We build finishing lines for long stainless tube, each to order, and have nothing to carry the tube from tank to tank. We need a gantry transporter on floor rails, with its basket. The first line's tanks are already being set.

1. Twelve machines a year. The first must not wait for special tooling.
2. Load: 3000 kg of tube, up to 12 m long, in bundles up to 400 mm wide and 300 mm high, laid in from above.
3. Five tanks at 2400 mm centres, each 2000 mm wide and 15.2 m long inside. Above the floor, the basket rests stand at 250 mm, the bath at 700 mm at most and the rims at 1200 mm. The basket must pass at least 150 mm over the rims.
4. The machine must leave a basket to soak, drive off empty and collect it later, with nobody at the tank.
5. The rails stand on two concrete strips 17.0 m apart, centre to centre. No wheel may load them with more than 40 kN. The machine must run 1.5 m past the centre of each end tank.
6. Room: 5.0 m of height, and 800 mm outside each strip's centre.
7. From rest in one tank to rest in the next within 60 s, stopping within 20 mm of the tank's centre. Twelve transfers an hour, 16 hours a day.
8. Baths are dilute nitric acid, alkaline cleaner and rinses, up to 60 °C, with fumes. Electrics outside cabinets to IP55.
9. Supply 380 V, three-phase, 50 Hz, with motors of 10.5 kW in all. Orders come over the hall's 2.4 GHz wireless network.
10. A person at either end can stop everything. The load stays up if power fails. Lifting stops before 125 % of the rated load, or if a support goes slack.
11. Our paint booth takes pieces up to 10.5 m long.

The designer's answer:

**What the tanks ask of the lift**

From rests at 250 mm to 150 mm over a 1200 mm rim is a rise of 1100 mm. I take 1150 mm, so the basket travels with its underside at 1400 mm. The mechanism needs 50 mm more below the landing to let go, and some overtravel: 1350 mm from stop to stop.

Basket and guide frames will weigh about 1.7 t. With 3 t of tube the ropes lift 4.7 t × 9.81 = 46 kN. I estimate the machine at 8.6 t, so 11.6 t roll when loaded.

**Two girders, with the lift between them**

A basket on free ropes would swing whenever the gantry brakes, so rigid frames must guide it. Under a single girder, their raised tops at 4.19 m would put the girder's top near 4.7 m, before any sheave. Hung beside it, they would twist it. Two boxes with a 740 mm gap let the frames rise between them. The girders' tops stay at 3.6 m, and the highest point is 4.54 m.

Each box is 317.5 × 498 mm, with 7.9 mm flanges and 6.35 mm webs in S235. The worst section is beside the third cage. Load, dead weight and the pull of the ropes above the girder add up to about 230 kN m there. Over the pair's 3.39 million mm³ that is 68 MPa. The 46 kN alone, spread over the span, bends the pair about 17 mm; the welding jig gives them that much camber.

The booth decides the bolted joint at mid-span: the longer half is 9.17 m. Bolts beside the webs alone would get the bottom flange's pull only through web and plate. The joint's plates therefore reach 70 mm below the girder, and four more M20 bolts a box stand there in a row. At 230 kN m for the pair, a box's flange pulls with at most 115 kN m / 0.49 m = 235 kN. Prying adds half as much, which makes 88 kN a bolt against a preload of 137 kN. It bends the 19 mm plate to about 214 MPa, and S355 of that thickness yields at 345. The flange's end is to be bevelled and butt welded to the plate (the model still draws it square), so the weld bears no more than the flange itself: at most 235 kN / (317.5 mm × 7.94 mm) = 93 MPa.

Each leg is two welded H posts. Braking sways them only about 0.5 mm (2.7 kN × 2.54³ m³ / 12EI for two posts).

**One winch for four lifting points**

A basket over 14 m long wants several supports; I use four, 4 m apart. Four hoists would have to be kept in step electrically, and a line shaft needs bearings all along the fumes. One drum with four ropes keeps step by itself. The price is the ropes' pull along the girder, counted above.

The ropes are 12 mm stainless, on a 250 mm drum and 228 mm sheaves. Each carries 11.5 kN with the load in the middle, and an outer one about 14 kN with 12 m tubes pushed to one end, against terminals rated 80 kN. The drum needs 46 kN × 0.125 m = 5.8 kN m; the gearbox is rated 8 kN m. Through 190:1 a 7.5 kW motor gives 49.4 × 190 × 0.9 = 8.4 kN m, so the gearbox sets the limit of 64 kN. Speed is 100 mm/s. The 80 N m spring brake faces 5.8 kN m / 190 = 31 N m.

Four dowels carry the torque from hub to drum: 13.5 kN each, 120 MPa in shear without help from the screws. Dowels have no play, so their holes are reamed through both pieces together. Hub and drum are therefore a marked pair, renewed together.

**Guides that work in fumes**

Each frame runs on its cage like a fork-lift mast. Polypropylene rollers take force along the girder, and stainless side rollers on dry bushes take force along the track. Upper and lower rollers are 1690 mm apart when the basket travels, and 540 mm when it lands. Full-speed travel is therefore reserved for the raised position.

**Letting go without a latch**

A powered hook would put a mechanism over acid. Instead, sixteen 40 mm pins lift the basket under open saddles. Once the basket rests, the frames sink 50 mm, the gantry moves 385 mm, and the frames rise empty. The frames then reach 890 mm from the tank's centre, inside its 1000 mm. The station switches are also 385 mm apart, so an outer one finds this position on the same floor flag. The saddles' flanks lead in a pin that is 30 mm off.

In normal work the painted frames go down to 780 mm, 80 mm above a full bath; the last stops would let them sink 50 mm more. Everything that dips is 316.

**A basket that loads from above and drains**

Thirteen bent troughs are TIG welded end to end. No bar crosses the top, which is open 499 mm wide over 14.3 m. The tubes lie on bearers 70 mm high, so a 300 mm bundle tops out at 623 mm, 77 mm under a full bath's surface. Slots take 45 % of the floor, so the bath runs out as the basket rises.

**Driving two ends 17 m apart**

A cross shaft would be 17 m long, so each carriage has its own 1.5 kW motor, a 21:1 reducer and an 18:60 gear pair. The two give 8.4 kN at 325 mm/s. Rolling at 1.5 % takes 1.7 kN, and 0.3 m/s² takes 3.5 kN.

The 6 N m brakes hold 6 × 70 / 0.1575 = 2.7 kN a driven wheel, about 15 % of its load without the basket. It should not skid on a dry rail; a wet one is to be tested. They stop the loaded machine in about 115 mm (613 J / 5.3 kN), plus what it rolls before they bite. Limit switches trip 200 mm before the buffers.

The wheels are 315 mm, of 42CrMo4, on fixed 60 mm axles. The worst wheel load, about 34 kN, bends its axle to 17 kN × 73 mm / 21 200 mm³ = 59 MPa.

**Power and control**

Bare conductor bars would corrode, so the supply comes through a cable chain. Its fixed end lies midway along the towed end's stroke, which keeps the chain to 7.3 m. About 5 m of rail at the right lie beyond its reach.

Most cables run in PVC conduit on the carriages and legs, and in trays along the girder, to a sealed cabinet with a heat exchanger. Stop buttons, limit switches and the load monitor drop two contactors in series, and that sets every brake. Motors, reducers, bearings, load pins and switchgear are bought.

**Making twelve a year**

Nothing needs a die of its own. Tubes, channels and wide flats are sawn; most plates are laser-cut, some of them bent; round parts are turned and the gears hobbed. Most joints are welds, so plates are set back or lapped to leave room for a fillet. Holes that must agree, such as axle and drive seat, lie in one plate.

**Erection and service**

Track first, then carriages, posts and bridge. The frames rise into the cages from below, the winch is lowered between the girders, the ropes are reeved, and the basket is hung. Nuts at the rope ends level it until the load pins show equal pulls in the ropes; the last cage's pin carries all four ropes, so the load monitor corrects its reading for the other three. To change a wheel, the leg is jacked about 300 mm and the axle drawn.

**Check against the brief**

- *Volume, tooling:* met; simple welding jigs, but no dies or moulds.
- *Load:* met by the drive, 64 kN against 46. A load test must prove the structure.
- *Bundle:* met, 499 mm opening and 14.3 m length.
- *Tank size:* met, the basket's 1.41 × 14.41 m go into 2.0 × 15.2 m.
- *Rim clearance:* met by estimate, 200 mm less about 35 mm of girder sag and rope stretch leaves 165 mm against 150. The longest rope alone gives about 28 mm under the tube (10 kN × 15.7 m / 5600 kN, a usual stiffness for such rope).
- *Soak and collect:* geometry met; pick-up to be tested.
- *Wheel load:* met by estimate, about 34 kN against 40 at the far end: 114 kN / 4 = 28.5 kN, plus about 2 for the winch and an off-centre load and 3 for braking.
- *Overrun:* met, 1.7 m beyond the left end tank's centre and 1.9 m beyond the right one's before the switches trip.
- *Room:* met, 4.54 m high; 665 mm outside the near strip, 561 mm outside the far one.
- *Transfer:* 11.5 + 7.4 + 11.5 = 30 s at full speed, leaving 30 s for ramps and creep. To be tested.
- *Stopping within 20 mm:* to be tested.
- *Duty:* the hoist motor runs about 15 % of the time; rope life to be tested. Weld fatigue at 12 × 16 = 192 loaded lifts a day isn't shown yet, least of all at the splice plates with their 214 MPa.
- *Baths, IP55:* all that dips is 316; the life of paint, zinc and nylon in the fumes is to be tested. The motors, encoder, switches and boxes are IP55 or better.
- *Supply, power, network:* met, 7.5 + 2 × 1.5 = 10.5 kW at 380 V, and a 2.4 GHz wireless client in the cabinet.
- *Safety:* stops, brakes and overload, set at 110 %, are met in the circuit and to be proved at commissioning. Slack-rope sensing is met by the sum, with two limits that are both to be tested. An empty frame leaves 1.05 kN on its rope, so with a single limit of 1 kN a frame whose pins miss the basket would go unnoticed. With an empty basket each rope carries 1.7 t × 9.81 / 4 = 4.2 kN. The load monitor therefore trips below 0.5 kN at all times, and below 2.5 kN while the ropes carry more than 10 kN in all and the lift is more than 30 mm above the landing. It works out the fourth rope's pull from all four pins.
- *Paint booth:* met, 9.17 m.

Weak spots: if the girder splice gave way, bridge and load would fall, so its fatigue life must be worked out before release, with thicker plates if it falls short, and the load test should watch it. Between stations nothing measures skew; the control compares the two ends only at the flags. This stays open: either each carriage gets a travel encoder, or a sum must show that girder, legs and wheel flanges bear the skew that can build up over 2.4 m. The basket, 14.4 m in one piece, needs a long trailer.

design.py (build123d, millimetres) builds the pieces and their assembly, and ends with product, the parts list, where each made piece names the folder of its shop programs. Its other words: bodies: what moves as one, the first standing still; joins: how the copies of a body hold; joints: a tree, each at 0 in the pose drawn; stops: copies that meet at the end of a range; couples: gears, screws, belts and cables; followers: pushed along until they touch; cables: drawn only; order: each copy with the way it comes from, and how far; show: about six seconds of the product at work; stands: false if it is held, hung or bolted down; mounted: what a wall, door or bench holds; carries: the load of its use; yearly: how many are made in a year; spec: the ratings, loads, sizes and flows of such a product; drives: what moves each axis; tools: tool points with their payload; tolerances: datums, sizes and fits that matter, by piece. Part 1 of 5:

FILE: design.py
"""Floor-rail gantry transporter for a pickling or plating line: a twin-girder portal that picks up, dips and sets down a stainless basket.
x runs along the rails, y along the girder from the near rail, z up from the floor."""

import math
from collections import defaultdict

from build123d import *


# ---------------------------------------------------------------- sizes

# Stock
T2, T3, T5, T6, T8, T10, T13, T16, T19, T25 = 1.9, 3.04, 4.76, 6.35, 7.94, 9.53, 12.7, 15.88, 19.05, 25.4  # plate
LIGHT, MEDIUM, HEAVY = 38.1, 44.45, 50.8  # square tube
THIN, THICK = 3, 5  # walls of tube and channel
PITCH = {3: 0.5, 4: 0.7, 5: 0.8, 6: 1, 8: 1.25, 10: 1.5, 12: 1.75, 16: 2, 20: 2.5}  # ISO 261 coarse
CLEAR = {3: 3.4, 4: 4.5, 5: 5.5, 6: 6.6, 8: 9, 10: 11, 12: 13.5, 16: 17.5, 20: 22}  # ISO 273 medium
HEXAGON = {6: (10, 4, 5.2), 8: (13, 5.3, 6.8), 10: (16, 6.4, 8.4), 12: (18, 7.5, 10.8), 16: (24, 10, 14.8), 20: (30, 12.5, 18)}  # flats, head, nut
HEX_KEY = {3: 2.5, 4: 3, 5: 4, 6: 5, 10: 8, 12: 10}
TAP_RUN = 3  # pitches that a blind hole is drilled beyond its thread
PRESS, SLIP, RING_PRESS, PILOT_PLAY = 0.02, 0.04, 0.04, 0.15  # on the diameter; the last two for large outer rings that turn, and bolted pilots

# Track
SPAN = 17000
TRAVEL = [-11500, 2100]  # as far as the cable chain reaches; limit switches and buffers guard each end
TRACK_X, SOLES = -2600, 4  # middle and length of the track
SOLE_L, SOLE_W = 6000, 203.2
ANCHOR_XS, ANCHOR_Y = (-2900, -1500, 0, 1500, 2900), 75  # M16 floor anchors
RAIL_L, RAIL_H, RAIL_HEAD, RAIL_FOOT, RAIL_WEB, RAIL_TOE = 5900, 107, 51, 92, 11, 9.5  # GB/T 11264, 24 kg/m
RAIL_TOP, TRACK_L = T13 + RAIL_H, SOLES * RAIL_L
CLIP_PITCH, CLIP_Y, CLIP_H = 1500, 68, 18
CLIP_XS = [(k - 1.5) * CLIP_PITCH for k in range(4)]
STOP_W, STOP_H, STOP_GUSSET, STOP_GUSSET_Y, STOP_NOTCH = 180, 235, 120, 60, 25
BUFFER_D, BUFFER_H, BUFFER_Z, BUFFER_STUD = 100, 60, 185, 45
FLAG_L, TRIP_FLAG_L, FLAG_H, FLAG_W = 100, 300, 76.2, 38.1
TANK_PITCH, STATIONS = 2400, range(-4, 1)

# Cable chain
CHAIN_X, CHAIN_Y, CHAIN_BEND_X, CHAIN_END_Z = -3100, -570, 2830, 100  # its fixed end; its bend; its towed end, lowered so that it glides
CHAIN_W, CHAIN_H, CHAIN_R, CHAIN_CAVITY, CHAIN_LINK, CHAIN_TAIL, END_LINK = 81, 35, 75, (44, 25), 46, 3, 80
CHAIN_Z = THICK + CHAIN_H / 2
GUIDE_W, GUIDE_H, GUIDE_L, GUIDES = 95.25, 63.5, 3775, 2  # from the fixed end to the right, 4 wider inside than the chain
OUTER_X, OUTER_W, OUTER_H, OUTER_L = -10200, 127, 76.2, 5300  # a trough for the upper run left of the fixed end; the chain spans the bare floor between them
GLIDE_W, GLIDE_H = 101.6, 34.925  # in that trough, as high as the lower run
DRIVER_FLOAT = 10  # the towed end slides so far each way on its bolt, as the wheels do on the rails

# End carriage; -y is its outboard side
CARRIAGE_L, CARRIAGE_W, CARRIAGE_Z0, CARRIAGE_Z1 = 3300, 241.3, 160, 500
SIDE_L, SIDE_H = 2930, CARRIAGE_Z1 - CARRIAGE_Z0 - T10
INSIDE_W = CARRIAGE_W - 2 * T10
OUTBOARD = -CARRIAGE_W / 2
HOOD_L, HOOD_R = (CARRIAGE_L - SIDE_L) / 2, T6
BULKHEAD_X, FLOOR_L = 1040, 2200
STOP_XS = (TRAVEL[0] - CARRIAGE_L / 2 - BUFFER_H, TRACK_X + TRACK_L / 2 - 200)  # the left end of the travel, and the rails' right end
STRIKER_W, STRIKER_Z0 = 101.6, 25  # on each carriage's inboard side; at the right end of the travel it meets a floor stop
STRIKER_Y = STRIKER_W / 2 - OUTBOARD
FLOOR_STOP_W, FLOOR_STOP_H, FLOOR_STOP_L, FLOOR_STOP_HOLES, FLOOR_BUFFER_Z = 114.3, 101.6, 300, (110, 250), 55  # lower than the rail, so that the carriage runs over it
FLOOR_STOP_X = TRAVEL[1] + STRIKER_W / 2 + BUFFER_H
SWEEP_W, SWEEP_H, SWEEP_GAP, HOOD_RIB = 215, 130, 10, 90  # they take the buffer's blow, and keep toes from the wheels
WHEELBASE, WHEEL_D, FLANGE_D = 2700, 315, 340
FLATTENING = 0.04  # of tread and rail under two tonnes a wheel
AXLE_Z = RAIL_TOP + WHEEL_D / 2 - FLATTENING
TREAD_W, WHEEL_W, HUB_W, HUB_D, FLANGE_TAPER = 70, 110, 124, 160, 2.5
WHEEL_BEARING, WHEEL_BEARING_GAP = (60, 110, 34), 28  # 22212, sealed and greased for life
WHEEL_CIRCLIP = (114, 4, 4.15, 9, 10.4)  # DIN 472 110 x 4: groove, ring, slot, back, lugs
SEAL_D, SEAL_W = 80, 10  # DIN 3760 80 x 110 x 10
BOSS_D, BOSS_SPIGOT, BOSS_GAP, END_FLOAT = 100, 80, 208, 0.5
WHEEL_SPACER_D, WHEEL_SPACER_WALL = 73.025, 6.35
SLEEVE_L = (BOSS_GAP - WHEEL_BEARING_GAP) / 2 - WHEEL_BEARING[2] - END_FLOAT
AXLE_PROUD, AXLE_TAIL, PULLER = 22, 8, (16, 24)  # beyond the outer and inner plate; thread and depth of the puller hole
KEEPER_W, KEEPER_H, KEEPER_EDGE, KEEPER_SLOT, KEEPER_BOLT = 50, 130, 20, 10.2, 8
KEEPER_HOLES = [(48, -48), (48, 48)]  # from the axle's centre
MODULE, RING_TEETH, PINION_TEETH, BACKLASH = 5, 60, 18, 0.4  # the pair's 0.8 bears 1.1 of error in the centre distance, and the fits add up to 0.75
RING_W, PINION_W, RING_PCD, RING_BOLTS, RING_THREAD = 40, 44, 215, 6, 24
MESH, MESH_ANGLE = MODULE * (RING_TEETH + PINION_TEETH) / 2, 25
DRIVE_X = WHEELBASE / 2 - MESH * math.cos(math.radians(MESH_ANGLE))
DRIVE_Z = AXLE_Z + MESH * math.sin(math.radians(MESH_ANGLE))
SEAT_D, SEAT_PCD, SEAT_BORE, SEAT_T, PINION_WAY = 250, 215, 180, 20, 120  # IEC 60072 flange FF215
SEAT_SPIGOT, SEAT_RECESS, SPIGOT_PLAY = 140, 5, 0.4  # seat and axle boss sit in holes of one plate
HATCH_X, HATCH_Y, HATCH_D, HATCH_W, HATCH_H, HATCH_BOLT = 1215, -75, 50, 110, 76, 40  # over the mesh, to see and grease it
PINION_BORE, PINION_SHOULDER = 35, 38  # shaft; its shoulder from the flange
PINION_CIRCLIP, PINION_KEY_L = (33, 1.5, 1.6, 3.9, 5.6), 40  # DIN 471 35 x 1.5
KEY_W, KEY_H, KEY_SEAT, KEY_WAY = 10, 8, 5, 3.3  # DIN 6885 for shafts of 30 to 38
TRAVEL_RATIO, REDUCER_L, REDUCER_FLANGE = 21, 160, 16
MOTOR_FLANGE_D, MOTOR_FLANGE, MOTOR_PCD, MOTOR_SPIGOT, MOTOR_SHAFT = 225, 14, 198, 130, 24
MOTOR_BOX_Y, MOTOR_BOX_Z, MOTOR_BOX_W = 115, 110, 90  # its terminal box

# Girder: two boxes; the welding jig gives them a camber of 17, and their plates are drawn straight
GIRDER_W, WEB_H, GIRDER_GAP, GIRDER_Z0 = 317.5, 482.6, 740, 3100
GIRDER_H = WEB_H + 2 * T8
GIRDER_Z1, GIRDER_X = GIRDER_Z0 + GIRDER_H, (GIRDER_GAP + GIRDER_W) / 2
LONG_FLANGE, SEAM_STAGGER = 6000, 300  # plate lengths from the splice outward
NEAR_HALF, FAR_HALF = 9140, 8740
NEAR_END, FAR_END = SPAN / 2 - T19 - NEAR_HALF - T6, SPAN / 2 + T19 + FAR_HALF + T6
DIAPHRAGM_YS, DIAPHRAGM_HOLE = (0, 1250, 2500, 4500, 6500, 7500), (160, 300)  # from each rail
SPLICE_W, SPLICE_PITCH, SPLICE_DROP = 450, (390, 80), 70  # the last: how far its plates reach below the girder
BRACE_ANGLE, CROSS_FRAME_OFFSET = 25, 200
BRACE_L = GIRDER_GAP / math.cos(math.radians(BRACE_ANGLE))

# Posts
POST_W, POST_WEB = 209.55, 203.2
POST_D = POST_WEB + 2 * T13
POST_L = GIRDER_Z0 - CARRIAGE_Z1 - 4 * T16
FOOT_W, CAP_W, JOINT_D = 280, 480, 380
FOOT_HOLES = [((i - 1.5) * 70, j * 160) for j in (-1, 1) for i in range(4)]
CAP_HOLES = [(i * 205, (j - 1.5) * 100) for i in (-1, 1) for j in range(4)]
DOWEL_D, DOWEL_L, DOWELS = 12, 30, [(-70, 0), (70, 0)]

# Cages
CAGE_PITCH = 4000
CAGE_YS = [SPAN / 2 + (k - 1.5) * CAGE_PITCH for k in range(4)]
CAGE_Z0, CAGE_Z1 = 2260, 4230
CORNER = (GIRDER_GAP - MEDIUM) / 2
CAP_L, CHANNEL_W, CHANNEL_H = 940, 88.9, 44.45
CHEEK_H, CHEEK_END, CHEEK_TOP = 130, 90, 200
SHEAVE_Z = CAGE_Z1 + CHANNEL_W + CHEEK_H / 2
FIXED_RAIL_X = (GIRDER_GAP - HEAVY) / 2

# Sliding frames
LIFT = [-1250, 100]  # from dog to dog
DIP, UNHOOK = -1150, 50  # the basket lands in a tank; the frames sink so much further, and their pins are clear of its lugs
FRAME_X, FRAME_Y, FRAME_Z0, FRAME_Z1, FRAME_MID_Z = 205, 250, 1980, 4085, 3350
FOOT_Z, FRAME_L = FRAME_Z0 + HEAVY / 2, FRAME_Z1 - FRAME_Z0 - HEAVY
MOVING_RAIL_X = FRAME_X + (LIGHT + HEAVY) / 2
RAIL_GAP = FIXED_RAIL_X - MOVING_RAIL_X - HEAVY
LOW_ROLLER_Z, HIGH_ROLLER_Z = 2350, 4040
ROLLER_D, ROLLER_L = 60, 61
ROLLER_PLAY, ROLLER_FLOAT, ROLLER_PIN_D, ROLLER_BORE = 0.5, 0.5, 20, 20.3
ROLLER_Y = (HEAVY + ROLLER_D) / 2 + ROLLER_PLAY
ROLLER_PLATE_W, ROLLER_PLATE_H = 170, 70
PIN_HEAD_D, PIN_HEAD_H, PIN_FLATS, PIN_THREAD, PIN_SHANK = 30, 10, 24, 31, 60
SIDE_ROLLER_D, SIDE_ROLLER_L, SIDE_BUSH, SIDE_AXLE_L = 30, 36, (14, 25), 70  # between the two rails; they take all force along the track
SIDE_ROLLER_Z = RAIL_GAP - T13 - ROLLER_PLAY - SIDE_ROLLER_D / 2  # from the plate's face
BLOCK_W, BLOCK_T, BLOCK_L, BLOCK_Y, BLOCK_HOLE = 38.1, 28.575, 54, SIDE_ROLLER_L / 2 + ROLLER_FLOAT, 18
DOG_W, DOG_H, DOG_L, DOG_BOLTS, DOG_SLEEVE = 25.4, 76.2, 41, (-20, 20), (24, 50)  # the sleeves keep the bolts from crushing the rail
DOG_ZS = [LOW_ROLLER_Z - (ROLLER_PLATE_H + DOG_H) / 2 - LIFT[1], LOW_ROLLER_Z + (ROLLER_PLATE_H + DOG_H) / 2 - LIFT[0]]
HANGER_X, HANGER_BAR_L = 480, 860
HANGER_D, HANGER_L, HANGER_OUT = 40, 130, 60  # a stainless pin in each end of a hanger bar

# Ropes and winch
ROPE_D, ROPE_PITCH = 12, 98
ROPE_XS = [k * ROPE_PITCH for k in (1.5, -1.5, 0.5, -0.5)]  # lanes on the drum, near cage first
SHEAVE_PITCH, CHEEK_X = 80, 180
SHEAVE_XS = [k * SHEAVE_PITCH for k in (2, -1, 1, 0)]  # on the last cage; each rope drops in the middle of its own cage
SHEAVE_D, SHEAVE_ROPE_D, SHEAVE_GROOVE_R, SHEAVE_FLANK = 252, 228, 6.5, 22.5
SHEAVE_BEARING, SHEAVE_CIRCLIP = (50, 80, 16), (83.5, 2.5, 2.65, 7, 8.5)  # 6010; DIN 472 80 x 2.5
SHEAVE_W = 2 * SHEAVE_BEARING[2] + SHEAVE_CIRCLIP[1]
SPACER_D, SPACER_WALL, SPACER_L = 60.325, 4.8, SHEAVE_PITCH - SHEAVE_W
LONG_SPACER_L = CHEEK_X - SHEAVE_W / 2 - END_FLOAT
GUARD_D, GUARD_GAP, GUARD_ANGLES, GUARD_THREAD, GUARD_EAR = 15.875, 3, (80, 160), 16, 22  # bars that keep a slack rope in its sheave
TERMINAL_THREAD, TERMINAL_SHANK, TERMINAL_Z = 170, 130, 2100
WINCH_Y, WINCH_Z = 15700, 3740
WINCH_BEAM, WINCH_BEAM_Y, WINCH_BEAM_L = 101.6, 300, 720
WINCH_PAD, WINCH_FOOT_L, WINCH_BOLT_X, WINCH_BOLT_Y = (100, 140), 190, 425, 40
WINCH_SEAT_Z = GIRDER_Z1 + T19
WINCH_BEAM_Z = WINCH_SEAT_Z - WINCH_BEAM / 2
WALL_X, WALL_R, WALL_T = 244, 175, 25  # the flanges' seats are faced to this thickness after welding
WALL_CLAMP_HOLES = [(side * 205, -125) for side in (-1, 1)]  # they hold the frame on the mill
DRUM_ROPE_D, DRUM_D, DRUM_L, DRUM_BORE, DRUM_PILOT = 250, 247, 420, 190.5, (192, 22)
GROOVE_PITCH, GROOVE_R = 14, 6.4  # DIN 15061, for a 12 mm rope
WRAPS, ROPE_LEAD = 4.25, 43  # turns on the drum, of which 2.4 stay ahead of the clamps at the bottom; how far right of its lane's middle a rope leaves
CLAMP_ANGLES, CLAMP_TOP, CLAMP_ARC, CLAMP_HEEL_R = (15, 50, 85), 143, 14, 5.5  # three clamps on each rope's end
COMB_ANGLES, COMB_TOOTH, COMB_ROOT, COMB_BACK = (0, 180, 240, 300), (17, 61), 156, 196  # guards round the drum: a tooth over each rope's turns, the clamps pass between
DRUM_FLANGE_D, DRUM_FLANGE, DRUM_PCD, DRUM_THREAD = 300, 16, 214, 28
DRUM_BEARING, DRUM_BEARING_SUNK, IDLE_HUB_L = (100, 150, 24), 4, 36  # 6020
DRIVE_HUB_D, DRIVE_HUB_L, OUTPUT_D, OUTPUT_KEY = 140, 100, 90, (25, 5.4)  # DIN 6885 25 x 14, two keys
TRUNNION_FLANGE, TRUNNION_PILOT, TRUNNION_NECK, TRUNNION_BORE = 20, 160, 115, 84
TRUNNION_SEAT = WALL_X + WALL_T - DRUM_L / 2 - DRUM_FLANGE + DRUM_BEARING_SUNK
HOIST_FLANGE_D, HOIST_FLANGE, HOIST_PCD, HOIST_SPIGOT, HOIST_SHAFT, HOIST_SHAFT_L = 300, 14, 265, 230, 38, 80  # IEC 132 B5
HOIST_D, HOIST_L, HOIST_BOX, HOIST_BOX_Z = 258, 500, 120, 140
HOIST_RATIO, GEARBOX_PCD, GEARBOX_SPIGOT, GEARBOX_FLANGE_D, GEARBOX_FLANGE, GEARBOX_L = 190, 295, 200, 330, 22, 290
ENCODER_PCD, ENCODER_L = 70, 48
COUPLING_D, COUPLING_L, COUPLING_GAP, SPIDER_T, JAW_BORE, JAW_ANGLE, GRUB_L = 80, 45, 24, 18, 50, 25, 16  # jaw coupling, size 38
DRIVE_SHAFT_X = HOIST_SHAFT_L + COUPLING_GAP - WALL_X - WALL_T - TRUNNION_FLANGE
DRIVE_SHAFT_L, DRIVE_KEY_L, DRIVE_KEY_IN = 372, 50, 31

# Basket
BAYS, BAY_L, BASKET_W, BASKET_Z0, BASKET_Z1 = 13, 1100, 1400, 1400, 1875
BASKET_L, BASKET_H, TROUGH_W, TROUGH_R = BAYS * BAY_L, BASKET_Z1 - BASKET_Z0, BASKET_W - 2 * HEAVY, T5
BASKET_Y0 = (SPAN - BASKET_L) / 2
DRAIN_SLOT, DRAIN_GRID = (440, 130), (200, 520, 6, 2)  # 45 % of the floor, so that the bath runs out as fast as the basket rises
RIMS, RIB_W, END_RIB_X, BEARER_H = 3, MEDIUM, 225, 70
EAVE_H, INNER_RIM_X, SHOULDERS, SHOULDER_LAP, SHOULDER_R = 325, 275, 6, 25, 3  # the walls end at the eaves, and sloping shoulders rise to the inner rims
CROSS_BAR_L = TROUGH_W / 2 - INNER_RIM_X - HEAVY / 2  # between the inner rims the top is open from end to end, 499 wide, for the work
CROSS_BAR_PITCH = (BASKET_L + 2 * T3 + HEAVY) / BAYS
SEAT_W, SEAT_L = 76.2, CROSS_BAR_PITCH - HEAVY
LUG_Y, LUG_POST_Y, LUG_POST_H = 450, 510, 175  # from a cage's middle: the saddle, and its post; the hot basket grows along the pins
LEDGE_L, LEDGE_W = 300, 118
LUG_W, LUG_FOOT_W, SADDLE_R, SADDLE_DEPTH = 190, 100, 22, 30  # the saddle's flanks lead in a pin that is 30 off
STAY_RISE = 135

# Electrics
BOX_X, BOX_Z, BOX_W, BOX_H, BOX_D, SKIN = 790, 375, 220, 230, 130, 1.5
BOX_HOLES = [(i * 85, j * 90) for i in (-1, 1) for j in (-1, 1)]
BOARD_W, BOARD_H, BOARD_T, BOARD_R, BOARD_AT, BOARD_LIFT = 110, 70, 1.6, 3, (-35, -5), 10
BOARD_HOLES = [(i * 50, j * 30) for i in (-1, 1) for j in (-1, 1)]
STRIP_AT, STRIP_WAYS, STRIP_L, STRIP_PITCH = (62, 0), 12, 178, 164
RISER_D, RISER_X, RISER_OUT, RISER_L, RISER_STAY_Z = 50.8, 805, 75, 3060, 3450
ADAPTER_THREAD, ADAPTER_SEAT, ADAPTER_H, ADAPTER_NUT = 50, 52, 85, (60, 7)  # M50 x 1.5
CONDUIT_D, CONDUIT_WALL, CONDUIT_OUT, CONDUIT_Z, CONDUIT_ENDS = 25.4, 2, 24, 192, (-1355, 1480)
SENSOR_PITCH, TEE_STOP, TEE_L = 385, 15, 35
SADDLE_XS = (-1200, -580, 190, 1000, 1300)
FEED_ANGLE, FEED_START, FEED_L, FEED_Z = 7, 35, 800, CARRIAGE_Z1 + CONDUIT_OUT
SENSOR_D, SENSOR_L, SENSOR_Y, SENSOR_GAP, SENSOR_NUT = 30, 70, -215, 8, (36, 5)  # IEC 60947-5-2, M30 x 1.5
SHELF_Z, SHELF_W, SHELF_LAP = 120, 60, 20
SWITCH_X, SWITCH_Z, SWITCH_HOLES = 1600, 215, [(-15, -30), (15, 30)]  # EN 50041, holes 30 x 60
SWITCH_W, SWITCH_H, SWITCH_D, SWITCH_PIVOT, LID_HOLES = 44, 76, 40, 53, [(-13, 17), (13, -17)]
ROD_L, ROD_OUT, ROD_SWING, OVERRUN = 127, 46, 60, 200  # a rod meets its flag by OVERRUN before the travel ends; braking takes 120
ARM_X, ARM_Z, ARM_Z0, ARM_BOLT = 1600, CARRIAGE_Z1 - HEAVY / 2, 200, 30
STOP_BUTTON_Z, STOP_BUTTON_HOLES = 1500, [(-20, -27), (20, 27)]
BRACKET_W, BRACKET_H, BRACKET_L = 76.2, 63.5, 80  # it brings a stop button out of its post, into view from the aisle
LIFT_SENSOR_Y, LIFT_SENSOR_ZS = 170, (2845, 3700, 4090)  # bottom, drip and top
FINAL_LIMITS, FINAL_Y, ROD_D = (DIP - UNHOOK - 10, 30), 323, 5  # the lift meets each final limit switch's rod here, and opens it 12 further on
BUNG_L, BUNG_HEAD, BUNG_SQUEEZE = 12, 3, 0.5
# 4 x 6 for cable chains, rated for bends of 5 diameters; 4 x 2.5, or 4 x 1.5 with a brake pair; 14 x 0.5; 4 x 0.75 or 1 x 6; 3 or 4 x 0.5; 3 or 4 x 0.25 mm2
SUPPLY_D, MOTOR_D, SIGNAL_D, LEAD_D, WIRE_D, SENSOR_LEAD_D = 14, 12, 10, 7, 5, 4
ENCODER_D, RESISTOR_CABLE_D = 8, 15  # 4 x 2 x 0.25, twisted and screened; 7 x 2.5 with a pair for the thermal switches
# Cables in each riser and in the box's conduit: diameter, then place along the rails and outboard of the middle
LANES = {"near": {"supply": (SUPPLY_D, 3, -14), "motor": (MOTOR_D, -4, 14), "signals": (SIGNAL_D, 8, 13)},
         "far": {"motor": (MOTOR_D, 2, -10), "signals": (SIGNAL_D, 2, 10)}}
FEED_LANE = -10  # the chain's cable turns down into the near box
LEAD_LANES = [(SENSOR_LEAD_D, u, v) for u, v in ((-1, -6), (-5, -2), (-1, 2), (-5, 6), (5, 0))]
TRAY_X, TRAY_L = 640, 4250
HOIST_TRAY_X, HOIST_TRAY_Y, HOIST_TRAY_L = -420, 16250, 750
CABINET_W, CABINET_H, CABINET_D, CABINET_BOLT, PANEL_LIFT = 1200, 500, 250, (540, 190), 10
PANEL_Z = SKIN + PANEL_LIFT + T6
CABINET_HOLES = [(i * CABINET_BOLT[0], j * CABINET_BOLT[1]) for i in (-1, 1) for j in (-1, 1)]
DIN_L, DIN_X, DIN_YS, DIN_HOLE = 640, -195, (40, -120), 310  # EN 60715 TH35
# Screwed units: place on the panel, then width, height and depth
SCREWED = {"Hoist inverter": (420, -30, 140, 260, 170), "Travel inverter": (195, -30, 72, 220, 160)}
# Units on the DIN rails: place, row, then width and depth
RAILED = {"Earth terminal": (-485, 0, 24, 50), "Terminal row": (-385, 0, 170, 50), "Main breaker": (-268, 0, 54, 75), "Contactor": (-205, 0, 55, 95), "Travel breaker": (-75, 0, 54, 75),
          "Brake rectifier": (-22, 0, 36, 60), "Brake breaker": (20, 0, 36, 75), "Travel rectifier": (62, 0, 36, 60), "Control breaker": (80, 1, 36, 75), "Power supply": (25, 1, 60, 120),
          "Safety relay": (-25, 1, 23, 115), "Limit relay": (-55, 1, 23, 115), "Load monitor": (-115, 1, 90, 75), "Controller": (-235, 1, 130, 75), "Radio link": (-330, 1, 30, 100),
          "Remote receiver": (-385, 1, 60, 100)}
RAILED_H, SECOND_CONTACTOR, SECOND_INVERTER = 90, 65, 90
SHIFTS = defaultdict(lambda: (0,), {"Contactor": (0, SECOND_CONTACTOR), "Travel inverter": (0, SECOND_INVERTER)})  # of each copy
COOLER_W, COOLER_H, COOLER_T, COOLER_PORT, COOLER_PORT_Y = 200, 440, 110, 100, 130  # the cabinet is sealed; its air goes round through a heat exchanger
COOLER_HOLES = [(i * 80, j * 200) for i in (-1, 1) for j in (-1, 1)]
RESISTOR_Y, RESISTOR_L, RESISTOR_W, RESISTOR_H, RESISTOR_BOLT = 16700, 400, 190, 100, (215, 70)  # in the open, over the gap between the girders
RESISTOR_HOLES = [(i * RESISTOR_BOLT[0], j * RESISTOR_BOLT[1]) for i in (-1, 1) for j in (-1, 1)]
GLANDS = {25: (30, 30, 17), 16: (20, 24, 10)}  # thread: spanner, height, bore
# The cabinet's roof: gland thread, and place across and out from the back
ENTRIES = {"supply": (25, -520, 150), "near motor": (25, -470, 200), "near signals": (16, -420, 150), "encoder": (16, -370, 150),
           "bottom sensor": (16, -320, 150), "drip sensor": (16, -270, 150), "top sensor": (16, -220, 150), "brake": (16, 380, 60),
           "hoist motor": (25, 440, 130), "far motor": (25, 490, 200), "far signals": (16, 545, 220), "resistor": (25, 130, 110),
           "lower limit": (16, -370, 200), "upper limit": (16, -320, 200), **{f"load {k + 1}": (16, -170 + 45 * k, 130) for k in range(4)}}
# What stands on the roof: thread, place, and the unit that it is wired to
ROOF = [("Antenna", 16, -250, 205, "Remote receiver"), ("Antenna", 16, 20, 205, "Radio link"), ("Beacon", 25, 250, 190, "Controller")]

UP, DOWN, RIGHT, LEFT, AWAY, NEAR = (0, 0, 1), (0, 0, -1), (1, 0, 0), (-1, 0, 0), (0, 1, 0), (0, -1, 0)
SIDES = (-1, 1)
ON = (Align.CENTER, Align.CENTER, Align.MIN)


# ---------------------------------------------------------------- features that many pieces share

def circle_of(diameter, count, start=0):
    """The centres of a bolt circle."""
    return [(diameter / 2 * math.cos(a), diameter / 2 * math.sin(a)) for a in (math.radians(start + k * 360 / count) for k in range(count))]


def at(x, y, z, axis=UP, spin=0):
    """A place whose z is the axis; where that lies level, y points up before the spin."""
    across = Vector(UP).cross(Vector(axis))
    return Location(Plane((x, y, z), x_dir=across if across.length else RIGHT, z_dir=axis)) * Rot(0, 0, spin)


def flat_bar(width, thickness, length):
    with BuildPart() as bar:
        with BuildSketch():
            Rectangle(width, thickness)
        extrude(amount=length)
    return bar.part


def box_tube(width, wall, length, height=None):
    with BuildPart() as tube:
        with BuildSketch():
            RectangleRounded(width, height or width, 2 * wall)
            RectangleRounded(width - 2 * wall, (height or width) - 2 * wall, wall, mode=Mode.SUBTRACT)
        extrude(amount=length)
    return tube.part


def round_tube(diameter, wall, length):
    with BuildPart() as tube:
        with BuildSketch():
            Circle(diameter / 2)
            Circle(diameter / 2 - wall, mode=Mode.SUBTRACT)
        extrude(amount=length)
    return tube.part


def channel(width, height, wall, length):
    """Its back lies on y = 0, its legs point to +y."""
    with BuildPart() as bar:
        with BuildSketch():
            Rectangle(width, height, align=(Align.CENTER, Align.MIN))
            with Locations((0, wall)):
                Rectangle(width - 2 * wall, height, align=(Align.CENTER, Align.MIN), mode=Mode.SUBTRACT)
        extrude(amount=length)
    return bar.part


def plate(width, height, thickness, holes=(), corner=0):
    """A rectangular plate about the origin; holes: (diameter, centres) for each size."""
    with BuildPart() as blank:
        with BuildSketch():
            RectangleRounded(width, height, corner) if corner else Rectangle(width, height)
            for diameter, centres in holes:
                with Locations(*centres):
                    Circle(diameter / 2, mode=Mode.SUBTRACT)
        extrude(amount=thickness)
    return blank.part


def revolved(*corners):
    """A round body about z from its half section: (r, z), or (r, z, chamfer)."""
    with BuildPart() as body:
        with BuildSketch(Plane.XZ) as section:
            with BuildLine():
                Polyline(*[c[:2] for c in corners], close=True)
            make_face()
            for r, z, size in (c for c in corners if len(c) == 3):
                chamfer(section.vertices().sort_by_distance((r, z, 0))[0], size)
        revolve(axis=Axis.Z)
    return body.part


def ring(outside, bore, length, edge=0.5):
    return revolved((bore / 2, 0, edge), (outside / 2, 0, edge), (outside / 2, length, edge), (bore / 2, length, edge))


def blind_thread(size, depth):
    """The room of a blind tapped hole below z = 0: thread, tap drill and its point."""
    core, end = (size - PITCH[size]) / 2, -depth - TAP_RUN * PITCH[size]
    return revolved((0, 0), (size / 2, 0), (size / 2, -depth), (core, -depth), (core, end), (0, end - core / math.tan(math.radians(59))))


def dowel_hole(depth):
    """The room of a blind reamed hole below z = 0, with the drill's point."""
    return revolved((0, 0), (DOWEL_D / 2, 0), (DOWEL_D / 2, -depth), (0, -depth - 0.3 * DOWEL_D))


def involute_teeth(teeth):
    """The outline of a hobbed 20 degree spur gear, with a tooth on +x."""
    pitch, pressure = MODULE * teeth / 2, math.radians(20)
    base, root, tip = pitch * math.cos(pressure), pitch - 1.25 * MODULE, pitch + MODULE
    start, thick = max(base, root), math.pi * MODULE / 2 - BACKLASH

    def flank(r, side, tooth):
        if r < base:  # the trochoid that the hob's rounded corner leaves
            run = math.sqrt(r * r - root * root)
            half = (thick / 2 + (pitch - root) * math.tan(pressure) + run + 0.4 * (base - r) / (base - root)) / pitch - math.atan(run / root)
        else:
            roll = math.acos(base / r)
            half = thick / (2 * pitch) + math.tan(pressure) - pressure - math.tan(roll) + roll
        return Vector(r, 0).rotate(Axis.Z, math.degrees(side * half) + tooth * 360 / teeth)

    with BuildSketch() as outline:
        with BuildLine():
            for k in range(teeth):
                for side in SIDES:
                    for low, high in ((root, (3 * root + start) / 4), ((3 * root + start) / 4, start), (start, tip)):
                        if high > low:
                            ThreePointArc(*(flank(r, side, k) for r in (low, 0.6 * low + 0.4 * high, high)))
                RadiusArc(flank(tip, -1, k), flank(tip, 1, k), -tip)
                RadiusArc(flank(root, 1, k), flank(root, -1, k + 1), -root)
        make_face()
    return outline.sketch


def keyway(bore):
    """The section of a DIN 6885 hub keyway toward +x."""
    with BuildSketch() as section:
        Rectangle(bore / 2 + KEY_WAY, KEY_W, align=(Align.MIN, Align.CENTER))
    return section.sketch


# ---------------------------------------------------------------- track

def make_sole_plate():
    with BuildPart() as sole:
        add(flat_bar(SOLE_W, T13, SOLE_L))
        with Locations(*[at(side * CLIP_Y, 0, SOLE_L / 2 + x, AWAY) for x in CLIP_XS for side in SIDES]):
            Hole(12 / 2)  # M12, for the clips
        with Locations(*[at(side * ANCHOR_Y, 0, SOLE_L / 2 + x, AWAY) for x in ANCHOR_XS for side in SIDES]):
            Hole(CLEAR[16] / 2)
    return sole.part


def make_stop_plate():
    """It stands astride the rail, on y = 0."""
    with BuildPart() as stop:
        with BuildSketch():
            Rectangle(STOP_W, STOP_H, align=(Align.CENTER, Align.MIN))
            Rectangle(RAIL_HEAD + 1, RAIL_H, align=(Align.CENTER, Align.MIN), mode=Mode.SUBTRACT)
            Rectangle(RAIL_FOOT + 2, STOP_NOTCH, align=(Align.CENTER, Align.MIN), mode=Mode.SUBTRACT)
            with Locations((0, BUFFER_Z - T13)):
                Circle(CLEAR[16] / 2, mode=Mode.SUBTRACT)
        extrude(amount=T19)
    return stop.part


def make_stop_gusset():
    with BuildPart() as gusset:
        with BuildSketch():
            Polygon((0, 0), (STOP_GUSSET, 0), (STOP_GUSSET, 20), (20, STOP_H - 20), (0, STOP_H - 20), align=None)
        extrude(amount=T13)
    return gusset.part


def floor_flag(length):
    with BuildPart() as flag:
        add(channel(FLAG_H, FLAG_W, THICK, length))
        with Locations(*[at(FLAG_H / 2, FLAG_W * 0.6, length * f, RIGHT) for f in (0.25, 0.75)]):
            Hole(CLEAR[8] / 2, THICK + 1)  # floor anchors
    return flag.part


def make_flag():
    return floor_flag(FLAG_L)


def make_trip_flag():
    """Long enough to hold a limit switch's rod to the end of the travel."""
    return floor_flag(TRIP_FLAG_L)


def make_floor_stop():
    with BuildPart() as stop:
        add(channel(FLOOR_STOP_W, FLOOR_STOP_H, T6, FLOOR_STOP_L))
        with Locations(*[at(0, 0, z, NEAR) for z in FLOOR_STOP_HOLES]):
            Hole(CLEAR[20] / 2)  # floor anchors
    return stop.part


def make_floor_stop_face():
    return plate(FLOOR_STOP_W, FLOOR_STOP_H, T19, [(CLEAR[16], [(0, FLOOR_BUFFER_Z - FLOOR_STOP_H / 2)])])


def trough_on_floor(width, height, length):
    with BuildPart() as guide:
        add(channel(width, height, THICK, length))
        with Locations(*[at(0, 0, z, NEAR) for z in (length / 20, length / 2, length * 19 / 20)]):
            Hole(CLEAR[8] / 2)  # floor anchors, between the chain's side bands
    return guide.part


def make_chain_guide():
    return trough_on_floor(GUIDE_W, GUIDE_H, GUIDE_L)


def make_outer_guide():
    return trough_on_floor(OUTER_W, OUTER_H, OUTER_L)


def make_glide_bar():
    return channel(GLIDE_W, GLIDE_H, THIN, OUTER_L)


# ---------------------------------------------------------------- end carriage

def on_side(x, z):
    """A point of the carriage in its side plate's own coordinates."""
    return x, z - CARRIAGE_Z0 - SIDE_H / 2


AXLE_HOLES = [on_side(side * WHEELBASE / 2, AXLE_Z) for side in SIDES]
SIDE_KEEPER_HOLES = {side: [on_side(side * (WHEELBASE / 2 + x), AXLE_Z + z) for x, z in KEEPER_HOLES] for side in SIDES}
SIDE_BOX_HOLES = [on_side(BOX_X + x, BOX_Z + z) for x, z in BOX_HOLES]


def side_plate(start, end, holes):
    """The part of a carriage's side between two x; holes: (diameter, centres) for each size."""
    with BuildPart() as side:
        with BuildSketch():
            with Locations((start, 0)):
                Rectangle(end - start, SIDE_H, align=(Align.MIN, Align.CENTER))
            for diameter, centres in holes:
                with Locations(*centres):
                    Circle(diameter / 2, mode=Mode.SUBTRACT)
        extrude(amount=T10)
    return side.part


def make_inner_side():
    return side_plate(-SIDE_L / 2, SIDE_L / 2, [(BOSS_SPIGOT + SPIGOT_PLAY, AXLE_HOLES)])


def make_outer_side():
    return side_plate(-BULKHEAD_X, SIDE_L / 2, [(BOSS_SPIGOT + SPIGOT_PLAY, AXLE_HOLES[1:]), (SEAT_SPIGOT + SPIGOT_PLAY, [on_side(DRIVE_X, DRIVE_Z)]),
                                                (KEEPER_BOLT, SIDE_KEEPER_HOLES[1]), (6, SIDE_BOX_HOLES)])


def make_idle_side():
    """Butt welded to the outer side, over a bulkhead."""
    return side_plate(-SIDE_L / 2, -BULKHEAD_X, [(BOSS_SPIGOT + SPIGOT_PLAY, AXLE_HOLES[:1]), (KEEPER_BOLT, SIDE_KEEPER_HOLES[-1])])


def make_striker():
    return box_tube(STRIKER_W, T6, CARRIAGE_Z1 - T10 - STRIKER_Z0)


def make_carriage_top():
    with BuildPart() as top:
        add(flat_bar(CARRIAGE_W, T10, CARRIAGE_L))
        with Locations(at(HATCH_Y, 0, CARRIAGE_L / 2 + HATCH_X, AWAY)):
            Hole(HATCH_D / 2)
            with GridLocations(1, 2 * HATCH_BOLT, 1, 2):
                Hole(8 / 2)  # M8
    return top.part


def make_hatch():
    return plate(HATCH_W, HATCH_H, T5, [(CLEAR[8], [(side * HATCH_BOLT, 0) for side in SIDES])], 8)


def make_carriage_floor():
    return plate(FLOOR_L, INSIDE_W, T10)


def make_bulkhead():
    return plate(INSIDE_W, SIDE_H - T10, T10, [(80, [(0, 0)])])


def make_wheel_hood():
    """A bent U in plan, open toward -x."""
    with BuildPart() as hood:
        with BuildSketch() as plan:
            Rectangle(HOOD_L, CARRIAGE_W, align=(Align.MIN, Align.CENTER))
            Rectangle(HOOD_L - T5, CARRIAGE_W - 2 * T5, align=(Align.MIN, Align.CENTER), mode=Mode.SUBTRACT)
            fillet(plan.vertices().group_by(Axis.X)[1], HOOD_R)
            fillet(plan.vertices().group_by(Axis.X)[-1], HOOD_R + T5)
        extrude(amount=SIDE_H)
    return hood.part


def make_rail_sweep():
    return plate(SWEEP_W, SWEEP_H, T10, corner=5)


def make_hood_rib():
    return plate(HOOD_RIB, CARRIAGE_W - 2 * T5, T10)


def make_axle_boss():
    """Each pair is welded on a dummy axle, which keeps the bores in line."""
    bore, length = WHEEL_BEARING[0] / 2 + 0.1, (INSIDE_W - BOSS_GAP) / 2
    return revolved((bore, -length, 1), (BOSS_D / 2, -length, 1), (BOSS_D / 2, 0), (BOSS_SPIGOT / 2, 0), (BOSS_SPIGOT / 2, T10, 1), (bore, T10, 1))


def make_drive_seat():
    with BuildPart() as seat:
        way, spigot, recess = PINION_WAY / 2, SEAT_SPIGOT / 2, (SEAT_BORE + PILOT_PLAY) / 2
        add(revolved((way, -T10, 1), (spigot, -T10, 1), (spigot, 0), (SEAT_D / 2, 0, 1), (SEAT_D / 2, SEAT_T, 1), (recess, SEAT_T, 1), (recess, SEAT_T - SEAT_RECESS), (way, SEAT_T - SEAT_RECESS, 1)))
        with Locations(*circle_of(SEAT_PCD, 4, 45)):
            Hole(12 / 2)  # M12
    return seat.part


def make_wheel():
    bore, hub, tip, tread = (WHEEL_BEARING[1] - RING_PRESS) / 2, (HUB_D - PILOT_PLAY) / 2, FLANGE_D / 2, WHEEL_D / 2
    half = [(bore, HUB_W / 2, 1), (hub, HUB_W / 2, 1), (hub, WHEEL_W / 2), (tip, WHEEL_W / 2, 2), (tip, TREAD_W / 2 + FLANGE_TAPER), (tread, TREAD_W / 2)]
    groove, _, slot, *_ = WHEEL_CIRCLIP
    with BuildPart() as wheel:
        add(revolved(*half, *[(r, -z, *edge) for r, z, *edge in reversed(half)]))
        with Locations(*[(0, 0, side * (WHEEL_BEARING_GAP - slot) / 2) for side in SIDES]):
            Cylinder(groove / 2, slot, mode=Mode.SUBTRACT)
        with Locations(*[(x, y, WHEEL_W / 2) for x, y in circle_of(RING_PCD, RING_BOLTS)]):
            add(blind_thread(12, RING_THREAD), mode=Mode.SUBTRACT)
    return wheel.part


def make_gear_ring():
    with BuildPart() as gear:
        extrude(involute_teeth(RING_TEETH), amount=RING_W)
        Hole(HUB_D / 2)
        chamfer(gear.edges().filter_by(GeomType.CIRCLE).filter_by(lambda e: abs(e.radius - HUB_D / 2) < 0.01), 1)
        with Locations(*circle_of(RING_PCD, RING_BOLTS)):
            Hole(CLEAR[12] / 2)
    return gear.part


def make_pinion():
    with BuildPart() as pinion:
        extrude(involute_teeth(PINION_TEETH), amount=PINION_W)
        Hole((PINION_BORE + PRESS) / 2)
        chamfer(pinion.edges().filter_by(GeomType.CIRCLE).filter_by(lambda e: e.is_closed), 0.5)
        extrude(keyway(PINION_BORE), amount=PINION_W, mode=Mode.SUBTRACT)
    return pinion.part


def kept_axle(diameter, grip):
    """A fixed axle through two walls whose outer faces are grip apart, with a keeper's slot at z = 0."""
    r = (diameter - PRESS) / 2
    with BuildPart() as axle:
        add(revolved((0, -grip - AXLE_TAIL), (r, -grip - AXLE_TAIL, 2), (r, AXLE_PROUD, 2), (0, AXLE_PROUD)))
        with Locations((KEEPER_EDGE, 0, 0)):
            Box(diameter, diameter, KEEPER_SLOT, align=(Align.MIN, Align.CENTER, Align.MIN), mode=Mode.SUBTRACT)
        with Locations((0, 0, AXLE_PROUD)):
            add(blind_thread(*PULLER), mode=Mode.SUBTRACT)
    return axle.part


def make_wheel_axle():
    return kept_axle(WHEEL_BEARING[0], CARRIAGE_W)


def make_keeper():
    with BuildPart() as keeper:
        with BuildSketch():
            with Locations((KEEPER_EDGE + 0.2, 0)):
                RectangleRounded(KEEPER_W, KEEPER_H, 5, align=(Align.MIN, Align.CENTER))
            with Locations(*KEEPER_HOLES):
                Circle(CLEAR[KEEPER_BOLT] / 2, mode=Mode.SUBTRACT)
        extrude(amount=T10)
    return keeper.part


def make_wheel_spacer():
    """Between the inner rings."""
    return round_tube(WHEEL_SPACER_D, WHEEL_SPACER_WALL, WHEEL_BEARING_GAP)


def make_seal_sleeve():
    return ring(SEAL_D, WHEEL_BEARING[0] + 0.1, SLEEVE_L, 1)


# ---------------------------------------------------------------- posts and girder

def make_foot_plate():
    return plate(FOOT_W, JOINT_D, T16, [(CLEAR[20], FOOT_HOLES), (DOWEL_D, DOWELS)], 5)


def make_cap_plate():
    return plate(CAP_W, JOINT_D, T16, [(CLEAR[20], CAP_HOLES), (DOWEL_D, DOWELS)], 5)


def make_post_flange():
    return flat_bar(POST_W, T13, POST_L)


def make_post_web():
    return flat_bar(POST_WEB, T10, POST_L)


def make_button_bracket():
    with BuildPart() as bracket:
        add(channel(BRACKET_W, BRACKET_H, THICK, BRACKET_L))
        with Locations(*[at(x, 0, BRACKET_L / 2 + z, NEAR) for x, z in STOP_BUTTON_HOLES]):
            Hole(4 / 2)  # M4
    return bracket.part


def make_long_flange():
    return flat_bar(GIRDER_W, T8, LONG_FLANGE)


def make_near_flange():
    return flat_bar(GIRDER_W, T8, NEAR_HALF - LONG_FLANGE)


def make_far_flange():
    return flat_bar(GIRDER_W, T8, FAR_HALF - LONG_FLANGE)


def make_long_web():
    return flat_bar(WEB_H, T6, LONG_FLANGE - SEAM_STAGGER)


def make_near_web():
    return flat_bar(WEB_H, T6, NEAR_HALF - LONG_FLANGE + SEAM_STAGGER)


def make_far_web():
    return flat_bar(WEB_H, T6, FAR_HALF - LONG_FLANGE + SEAM_STAGGER)


def make_diaphragm():
    with BuildPart() as diaphragm:
        with BuildSketch() as outline:
            Rectangle(GIRDER_W - 2 * T6, WEB_H)
            chamfer(outline.vertices(), 20)  # clears the long seams
            SlotOverall(DIAPHRAGM_HOLE[1], DIAPHRAGM_HOLE[0], rotation=90, mode=Mode.SUBTRACT)
        extrude(amount=T6)
    return diaphragm.part


def make_end_cap():
    return plate(GIRDER_W, GIRDER_H, T6)


SPLICE_HOLES = [(side * SPLICE_PITCH[0] / 2, (k - 2.5) * SPLICE_PITCH[1]) for side in SIDES for k in range(6)]
SPLICE_HOLES += [((k - 1.5) * SPLICE_PITCH[1], -(GIRDER_H + SPLICE_DROP) / 2) for k in range(4)]  # these take the bottom flange's pull


def make_splice_plate():
    """About the girder's middle; it is flush with the top flange and reaches below the bottom one."""
    with BuildPart() as splice:
        with BuildSketch():
            with Locations((0, GIRDER_H / 2)):
                Rectangle(SPLICE_W, GIRDER_H + SPLICE_DROP, align=(Align.CENTER, Align.MAX))
            with Locations(*SPLICE_HOLES):
                Circle(CLEAR[20] / 2, mode=Mode.SUBTRACT)
            Circle(30 / 2, mode=Mode.SUBTRACT)  # vents the box while it is welded
        extrude(amount=T19)
    return splice.part


def make_girder_tie():
    return box_tube(HEAVY, THIN, GIRDER_GAP)


def make_girder_brace():
    """Both ends are mitred to stand square against the webs."""
    with BuildPart() as brace:
        with Locations((0, 0, -LIGHT)):
            add(box_tube(LIGHT, T5, BRACE_L + 2 * LIGHT))
        split(bisect_by=Plane.XY.rotated((0, -BRACE_ANGLE, 0)), keep=Keep.TOP)
        split(bisect_by=Plane(Location((0, 0, BRACE_L), (0, -BRACE_ANGLE, 0))), keep=Keep.BOTTOM)
    return brace.part


# ---------------------------------------------------------------- cages and sliding frames

def make_cage_upright():
    return box_tube(MEDIUM, THICK, CAGE_Z1 - CAGE_Z0)


def make_cage_tie():
    return box_tube(MEDIUM, THIN, GIRDER_GAP - 2 * MEDIUM)


def make_fixed_rail():
    return box_tube(HEAVY, THIN, CAGE_Z1 - CAGE_Z0 - 2 * MEDIUM)


def make_cage_cap():
    return channel(CHANNEL_W, CHANNEL_H, T6, CAP_L)


CHEEK_KEEPER_HOLES = [(SHEAVE_ROPE_D / 2 - x, y) for x, y in KEEPER_HOLES]
GUARD_HOLES = [tuple(Vector(SHEAVE_ROPE_D / 2, 0) + Vector((SHEAVE_D + GUARD_D) / 2 + GUARD_GAP, 0).rotate(Axis.Z, angle))[:2] for angle in GUARD_ANGLES]


def make_cheek():
    """One side of a sheave bracket; the axle lies one rope radius beyond the cage's middle."""
    axle, end, low = SHEAVE_ROPE_D / 2, GIRDER_GAP / 2, -CHEEK_H / 2
    with BuildPart() as cheek:
        with BuildSketch():
            Polygon((-end, low), (end, low), (end, low + CHEEK_END), (CHEEK_TOP, -low), (-CHEEK_TOP, -low), (-end, low + CHEEK_END), align=None)
            with Locations((GUARD_HOLES[0][0], -low)):
                Trapezoid(2 * (CHEEK_TOP - GUARD_HOLES[0][0]), GUARD_HOLES[0][1] + low + GUARD_EAR, 66, align=(Align.CENTER, Align.MIN))  # an ear for the upper rope guard
            with Locations(*GUARD_HOLES):
                Circle(CLEAR[8] / 2, mode=Mode.SUBTRACT)
            with Locations((axle, 0)):
                Circle(SHEAVE_BEARING[0] / 2 + 0.2, mode=Mode.SUBTRACT)
            with Locations(*CHEEK_KEEPER_HOLES):
                Circle(KEEPER_BOLT / 2, mode=Mode.SUBTRACT)  # tapped
        extrude(amount=T13)
    return cheek.part


def make_roller_plate():
    with BuildPart() as carrier:
        with BuildSketch():
            RectangleRounded(ROLLER_PLATE_W, ROLLER_PLATE_H, 8)
            with GridLocations(2 * ROLLER_Y, 1, 2, 1):
                SlotCenterToCenter(4, 13, mode=Mode.SUBTRACT)  # sets the rollers' play
        extrude(amount=T13)
    return carrier.part


def make_rope_guard():
    with BuildPart() as guard:
        Cylinder(GUARD_D / 2, 2 * CHEEK_X, align=ON)
        with Locations(at(0, 0, 0, DOWN), at(0, 0, 2 * CHEEK_X)):
            add(blind_thread(8, GUARD_THREAD), mode=Mode.SUBTRACT)
    return guard.part


def make_roller():
    """It runs on a rail's side, and takes force along the girder; measured from the face of its plate."""
    start, bore = BLOCK_T + ROLLER_FLOAT, ROLLER_BORE / 2
    return revolved((bore, start, 0.5), (ROLLER_D / 2, start, 1), (ROLLER_D / 2, ROLLER_L, 1), (bore, ROLLER_L, 0.5))


def make_side_roller():
    """It runs on a rail's face, and takes force along the track."""
    return ring(SIDE_ROLLER_D, SIDE_BUSH[0], SIDE_ROLLER_L)

def make_roller_block():
    """Two carry a side roller's axle, each clamped under a roller pin; shims under them set the play."""
    with BuildPart() as block:
        add(flat_bar(BLOCK_W, BLOCK_T, BLOCK_L))
        with Locations(at(0, 0, ROLLER_Y - BLOCK_Y, AWAY)):
            Hole(CLEAR[12] / 2)
        with Locations(at(0, SIDE_ROLLER_Z - BLOCK_T / 2, 0, DOWN)):
            add(dowel_hole(BLOCK_HOLE), mode=Mode.SUBTRACT)
    return block.part


def make_roller_pin():
    head = ROLLER_L + ROLLER_FLOAT
    with BuildPart() as pin:
        add(revolved((0, BLOCK_T - PIN_SHANK), (12 / 2, BLOCK_T - PIN_SHANK, 1), (12 / 2, BLOCK_T), (ROLLER_PIN_D / 2, BLOCK_T, 0.5), (ROLLER_PIN_D / 2, head),
                     (PIN_HEAD_D / 2, head), (PIN_HEAD_D / 2, head + PIN_HEAD_H, 1), (0, head + PIN_HEAD_H)))
        with Locations(*[(0, side * (PIN_FLATS + PIN_HEAD_D) / 2, head + 2) for side in SIDES]):
            Box(PIN_HEAD_D, PIN_HEAD_D, PIN_HEAD_H, align=ON, mode=Mode.SUBTRACT)  # spanner flats
    return pin.part


def make_frame_upright():
    return box_tube(LIGHT, THIN, FRAME_L)


def make_frame_cross_tie():
    return box_tube(LIGHT, THIN, 2 * FRAME_X - LIGHT)


def make_frame_side_tie():
    return box_tube(LIGHT, THIN, 2 * FRAME_Y - LIGHT)


DOG_HOLE_ZS = [z + shift - FRAME_Z0 - HEAVY for z in DOG_ZS for shift in DOG_BOLTS]


def make_moving_rail():
    with BuildPart() as rail:
        add(box_tube(HEAVY, THIN, FRAME_L))
        with Locations(*[at(0, 0, z, RIGHT) for z in DOG_HOLE_ZS]):
            Hole(CLEAR[12] / 2)  # for the dogs
        with Locations(*[at(-HEAVY / 2, 0, z, LEFT) for z in DOG_HOLE_ZS]):
            Hole((DOG_SLEEVE[0] + 0.5) / 2, 2 * THIN)
    return rail.part


def tube_cap(width, wall=THIN, holes=()):
    """Smaller than its tube by the ledge for a weld."""
    return plate(width - 2, width - 2, T3, holes, 2 * wall - 1)


def make_striker_cap():
    return tube_cap(STRIKER_W, T6)


def make_cage_foot():
    return tube_cap(MEDIUM, THICK)


def make_upright_cap():
    return tube_cap(LIGHT)


def make_rail_cap():
    return tube_cap(HEAVY)


def make_dog():
    with BuildPart() as dog:
        add(flat_bar(DOG_W, DOG_H, DOG_L))
        with Locations(*[(0, shift) for shift in DOG_BOLTS]):
            Hole(12 / 2)  # M12
    return dog.part


def make_foot_cross_bar():
    return box_tube(HEAVY, THICK, 2 * HANGER_X - HEAVY)


def make_foot_side_bar():
    return box_tube(HEAVY, THICK, 2 * FRAME_Y - HEAVY)


ROPE_BAR_L = 2 * MOVING_RAIL_X - HEAVY


def make_rope_bar():
    with BuildPart() as bar:
        add(flat_bar(HEAVY, HEAVY, ROPE_BAR_L))
        with Locations(at(0, 0, ROPE_BAR_L / 2, AWAY)):
            Hole(CLEAR[20] / 2)
    return bar.part


def make_hanger_bar():
    return box_tube(HEAVY, THICK, HANGER_BAR_L)


def make_hanger_pin():
    """Its tip lies on z = 0."""
    return revolved((0, -HANGER_L), (HANGER_D / 2, -HANGER_L, 1), (HANGER_D / 2, 0, 3), (0, 0))


def make_hanger_cap():
    """Seal welded to bar and pin, so that no acid gets into the bar."""
    return tube_cap(HEAVY, THICK, [(HANGER_D + 0.4, [(0, 0)])])


# ---------------------------------------------------------------- sheaves and winch

def make_sheave():
    bore, rim, half = (SHEAVE_BEARING[1] - PRESS) / 2, SHEAVE_D / 2, SHEAVE_W / 2
    centre, flank = (SHEAVE_ROPE_D - ROPE_D) / 2 + SHEAVE_GROOVE_R, math.radians(SHEAVE_FLANK)
    apex = centre - SHEAVE_GROOVE_R / math.sin(flank)
    with BuildPart() as sheave:
        add(revolved((bore, -half, 0.5), (rim, -half, 1), (rim, half, 1), (bore, half, 0.5)))
        with BuildSketch(Plane.XZ) as groove:
            Polygon((apex, 0), *[(rim + 1, side * (rim + 1 - apex) * math.tan(flank)) for side in SIDES], align=None)
            fillet(groove.vertices().sort_by(Axis.X)[0], SHEAVE_GROOVE_R)
        revolve(axis=Axis.Z, mode=Mode.SUBTRACT)
        Cylinder(SHEAVE_CIRCLIP[0] / 2, SHEAVE_CIRCLIP[2], mode=Mode.SUBTRACT)
    return sheave.part


def make_sheave_axle():
    """A load pin."""
    return kept_axle(SHEAVE_BEARING[0], 2 * (CHEEK_X + T13))


def make_sheave_spacer():
    return round_tube(SPACER_D, SPACER_WALL, SPACER_L)


def make_sheave_ring():
    """Between the inner rings."""
    return round_tube(SPACER_D, SPACER_WALL, SHEAVE_CIRCLIP[1])


def make_long_spacer():
    """On each side of a single sheave."""
    return round_tube(SPACER_D, SPACER_WALL, LONG_SPACER_L)


def make_end_spacer():
    return round_tube(SPACER_D, SPACER_WALL, LONG_SPACER_L + min(SHEAVE_XS))


def make_winch_pad():
    return plate(*WINCH_PAD, T19, [(16, [(0, side * WINCH_BOLT_Y) for side in SIDES])])


def make_winch_foot():
    holes = [((WINCH_FOOT_L - WINCH_PAD[0]) / 2, side * WINCH_BOLT_Y) for side in SIDES]
    return plate(WINCH_FOOT_L, WINCH_PAD[1], T19, [(CLEAR[16], holes)], 5)


def make_winch_beam():
    return box_tube(WINCH_BEAM, T6, WINCH_BEAM_L)


def winch_wall(bore, flange, thread, holes):
    """A wall between the winch's two beams, about the drum's axis."""
    half, low = WINCH_BEAM_Y - WINCH_BEAM / 2, WINCH_BEAM_Z - WINCH_Z
    with BuildPart() as wall:
        with BuildSketch():
            with BuildLine():
                Polyline((-half, low + WINCH_BEAM / 2), (-half, low - WINCH_BEAM / 2), (half, low - WINCH_BEAM / 2), (half, low + WINCH_BEAM / 2))
                for side in SIDES:
                    Line((side * half, low + WINCH_BEAM / 2), Vector(0, WALL_R).rotate(Axis.Z, -side * 50))
                CenterArc((0, 0), WALL_R, 40, 100)
            make_face()
            Circle((bore + PILOT_PLAY) / 2, mode=Mode.SUBTRACT)
            with Locations(*holes):
                Circle(thread / 2, mode=Mode.SUBTRACT)
            with Locations(*WALL_CLAMP_HOLES):
                Circle(CLEAR[8] / 2, mode=Mode.SUBTRACT)
        extrude(amount=T25)
        with Locations((0, 0, WALL_T)):
            Cylinder(flange / 2 + 2, T25, align=ON, mode=Mode.SUBTRACT)  # the flange's seat
    return wall.part


HOIST_HOLES, GEARBOX_HOLES = circle_of(HOIST_PCD, 4, 45), circle_of(GEARBOX_PCD, 8, 22.5)


def make_motor_wall():
    return winch_wall(TRUNNION_PILOT, HOIST_FLANGE_D, 12, HOIST_HOLES)


def make_gearbox_wall():
    return winch_wall(GEARBOX_SPIGOT, GEARBOX_FLANGE_D, 16, GEARBOX_HOLES)


ROPE_ANCHORS = [x + ROPE_LEAD - WRAPS * GROOVE_PITCH for x in ROPE_XS]
CLAMPS = [Rot(0, 0, angle) * at(0, 0, z + (angle / 360 - 1) * GROOVE_PITCH, RIGHT) for z in ROPE_ANCHORS for angle in CLAMP_ANGLES]  # z points outward
DRIVE_HUB_HOLES, IDLE_HUB_HOLES = circle_of(DRUM_PCD, 8, 22.5), circle_of(DRUM_PCD, 4, 45)
DRUM_DOWELS, DRUM_DOWEL_DEPTH = circle_of(DRUM_PCD, 4, 45), 18  # they carry the torque


def drum_barrel():
    r, half, (pilot, deep) = DRUM_D / 2, DRUM_L / 2, DRUM_PILOT
    return revolved((pilot / 2, -half, 1), (r, -half, 5), (r, half, 5), (pilot / 2, half, 1), (pilot / 2, half - deep), (DRUM_BORE / 2, half - deep),
                    (DRUM_BORE / 2, deep - half), (pilot / 2, deep - half))


def make_drum():
    """A right-hand groove from end to end; it passes +x where each rope ends."""
    r, half = DRUM_D / 2, DRUM_L / 2
    with BuildPart() as turn:
        with BuildSketch(Plane.XZ):
            with Locations(((DRUM_ROPE_D - ROPE_D) / 2 + GROOVE_R, 0)):
                Circle(GROOVE_R)
            Rectangle(DRUM_D + 1, GROOVE_PITCH, mode=Mode.INTERSECT)
        sweep(path=Edge.make_helix(GROOVE_PITCH, GROOVE_PITCH, r), is_frenet=True)
    with BuildPart() as drum:
        add(drum_barrel(), rotation=(0, 0, 90))
        first = min(ROPE_ANCHORS) - 5 * GROOVE_PITCH
        for k in range(round(DRUM_L / GROOVE_PITCH) + 3):
            with Locations((0, 0, first + k * GROOVE_PITCH)):
                add(turn.part, mode=Mode.SUBTRACT)
        with Locations(*[place * Pos(0, 0, r) for place in CLAMPS]):
            Hole(12 / 2, r / 2)  # M12, one groove beside the rope
        with Locations(*[at(x, y, half) for x, y in DRIVE_HUB_HOLES], *[at(x, y, -half, DOWN) for x, y in IDLE_HUB_HOLES]):
            add(blind_thread(12, DRUM_THREAD), mode=Mode.SUBTRACT)
        with Locations(*[(x, y, half) for x, y in DRUM_DOWELS]):
            add(dowel_hole(DRUM_DOWEL_DEPTH), mode=Mode.SUBTRACT)
    return drum.part
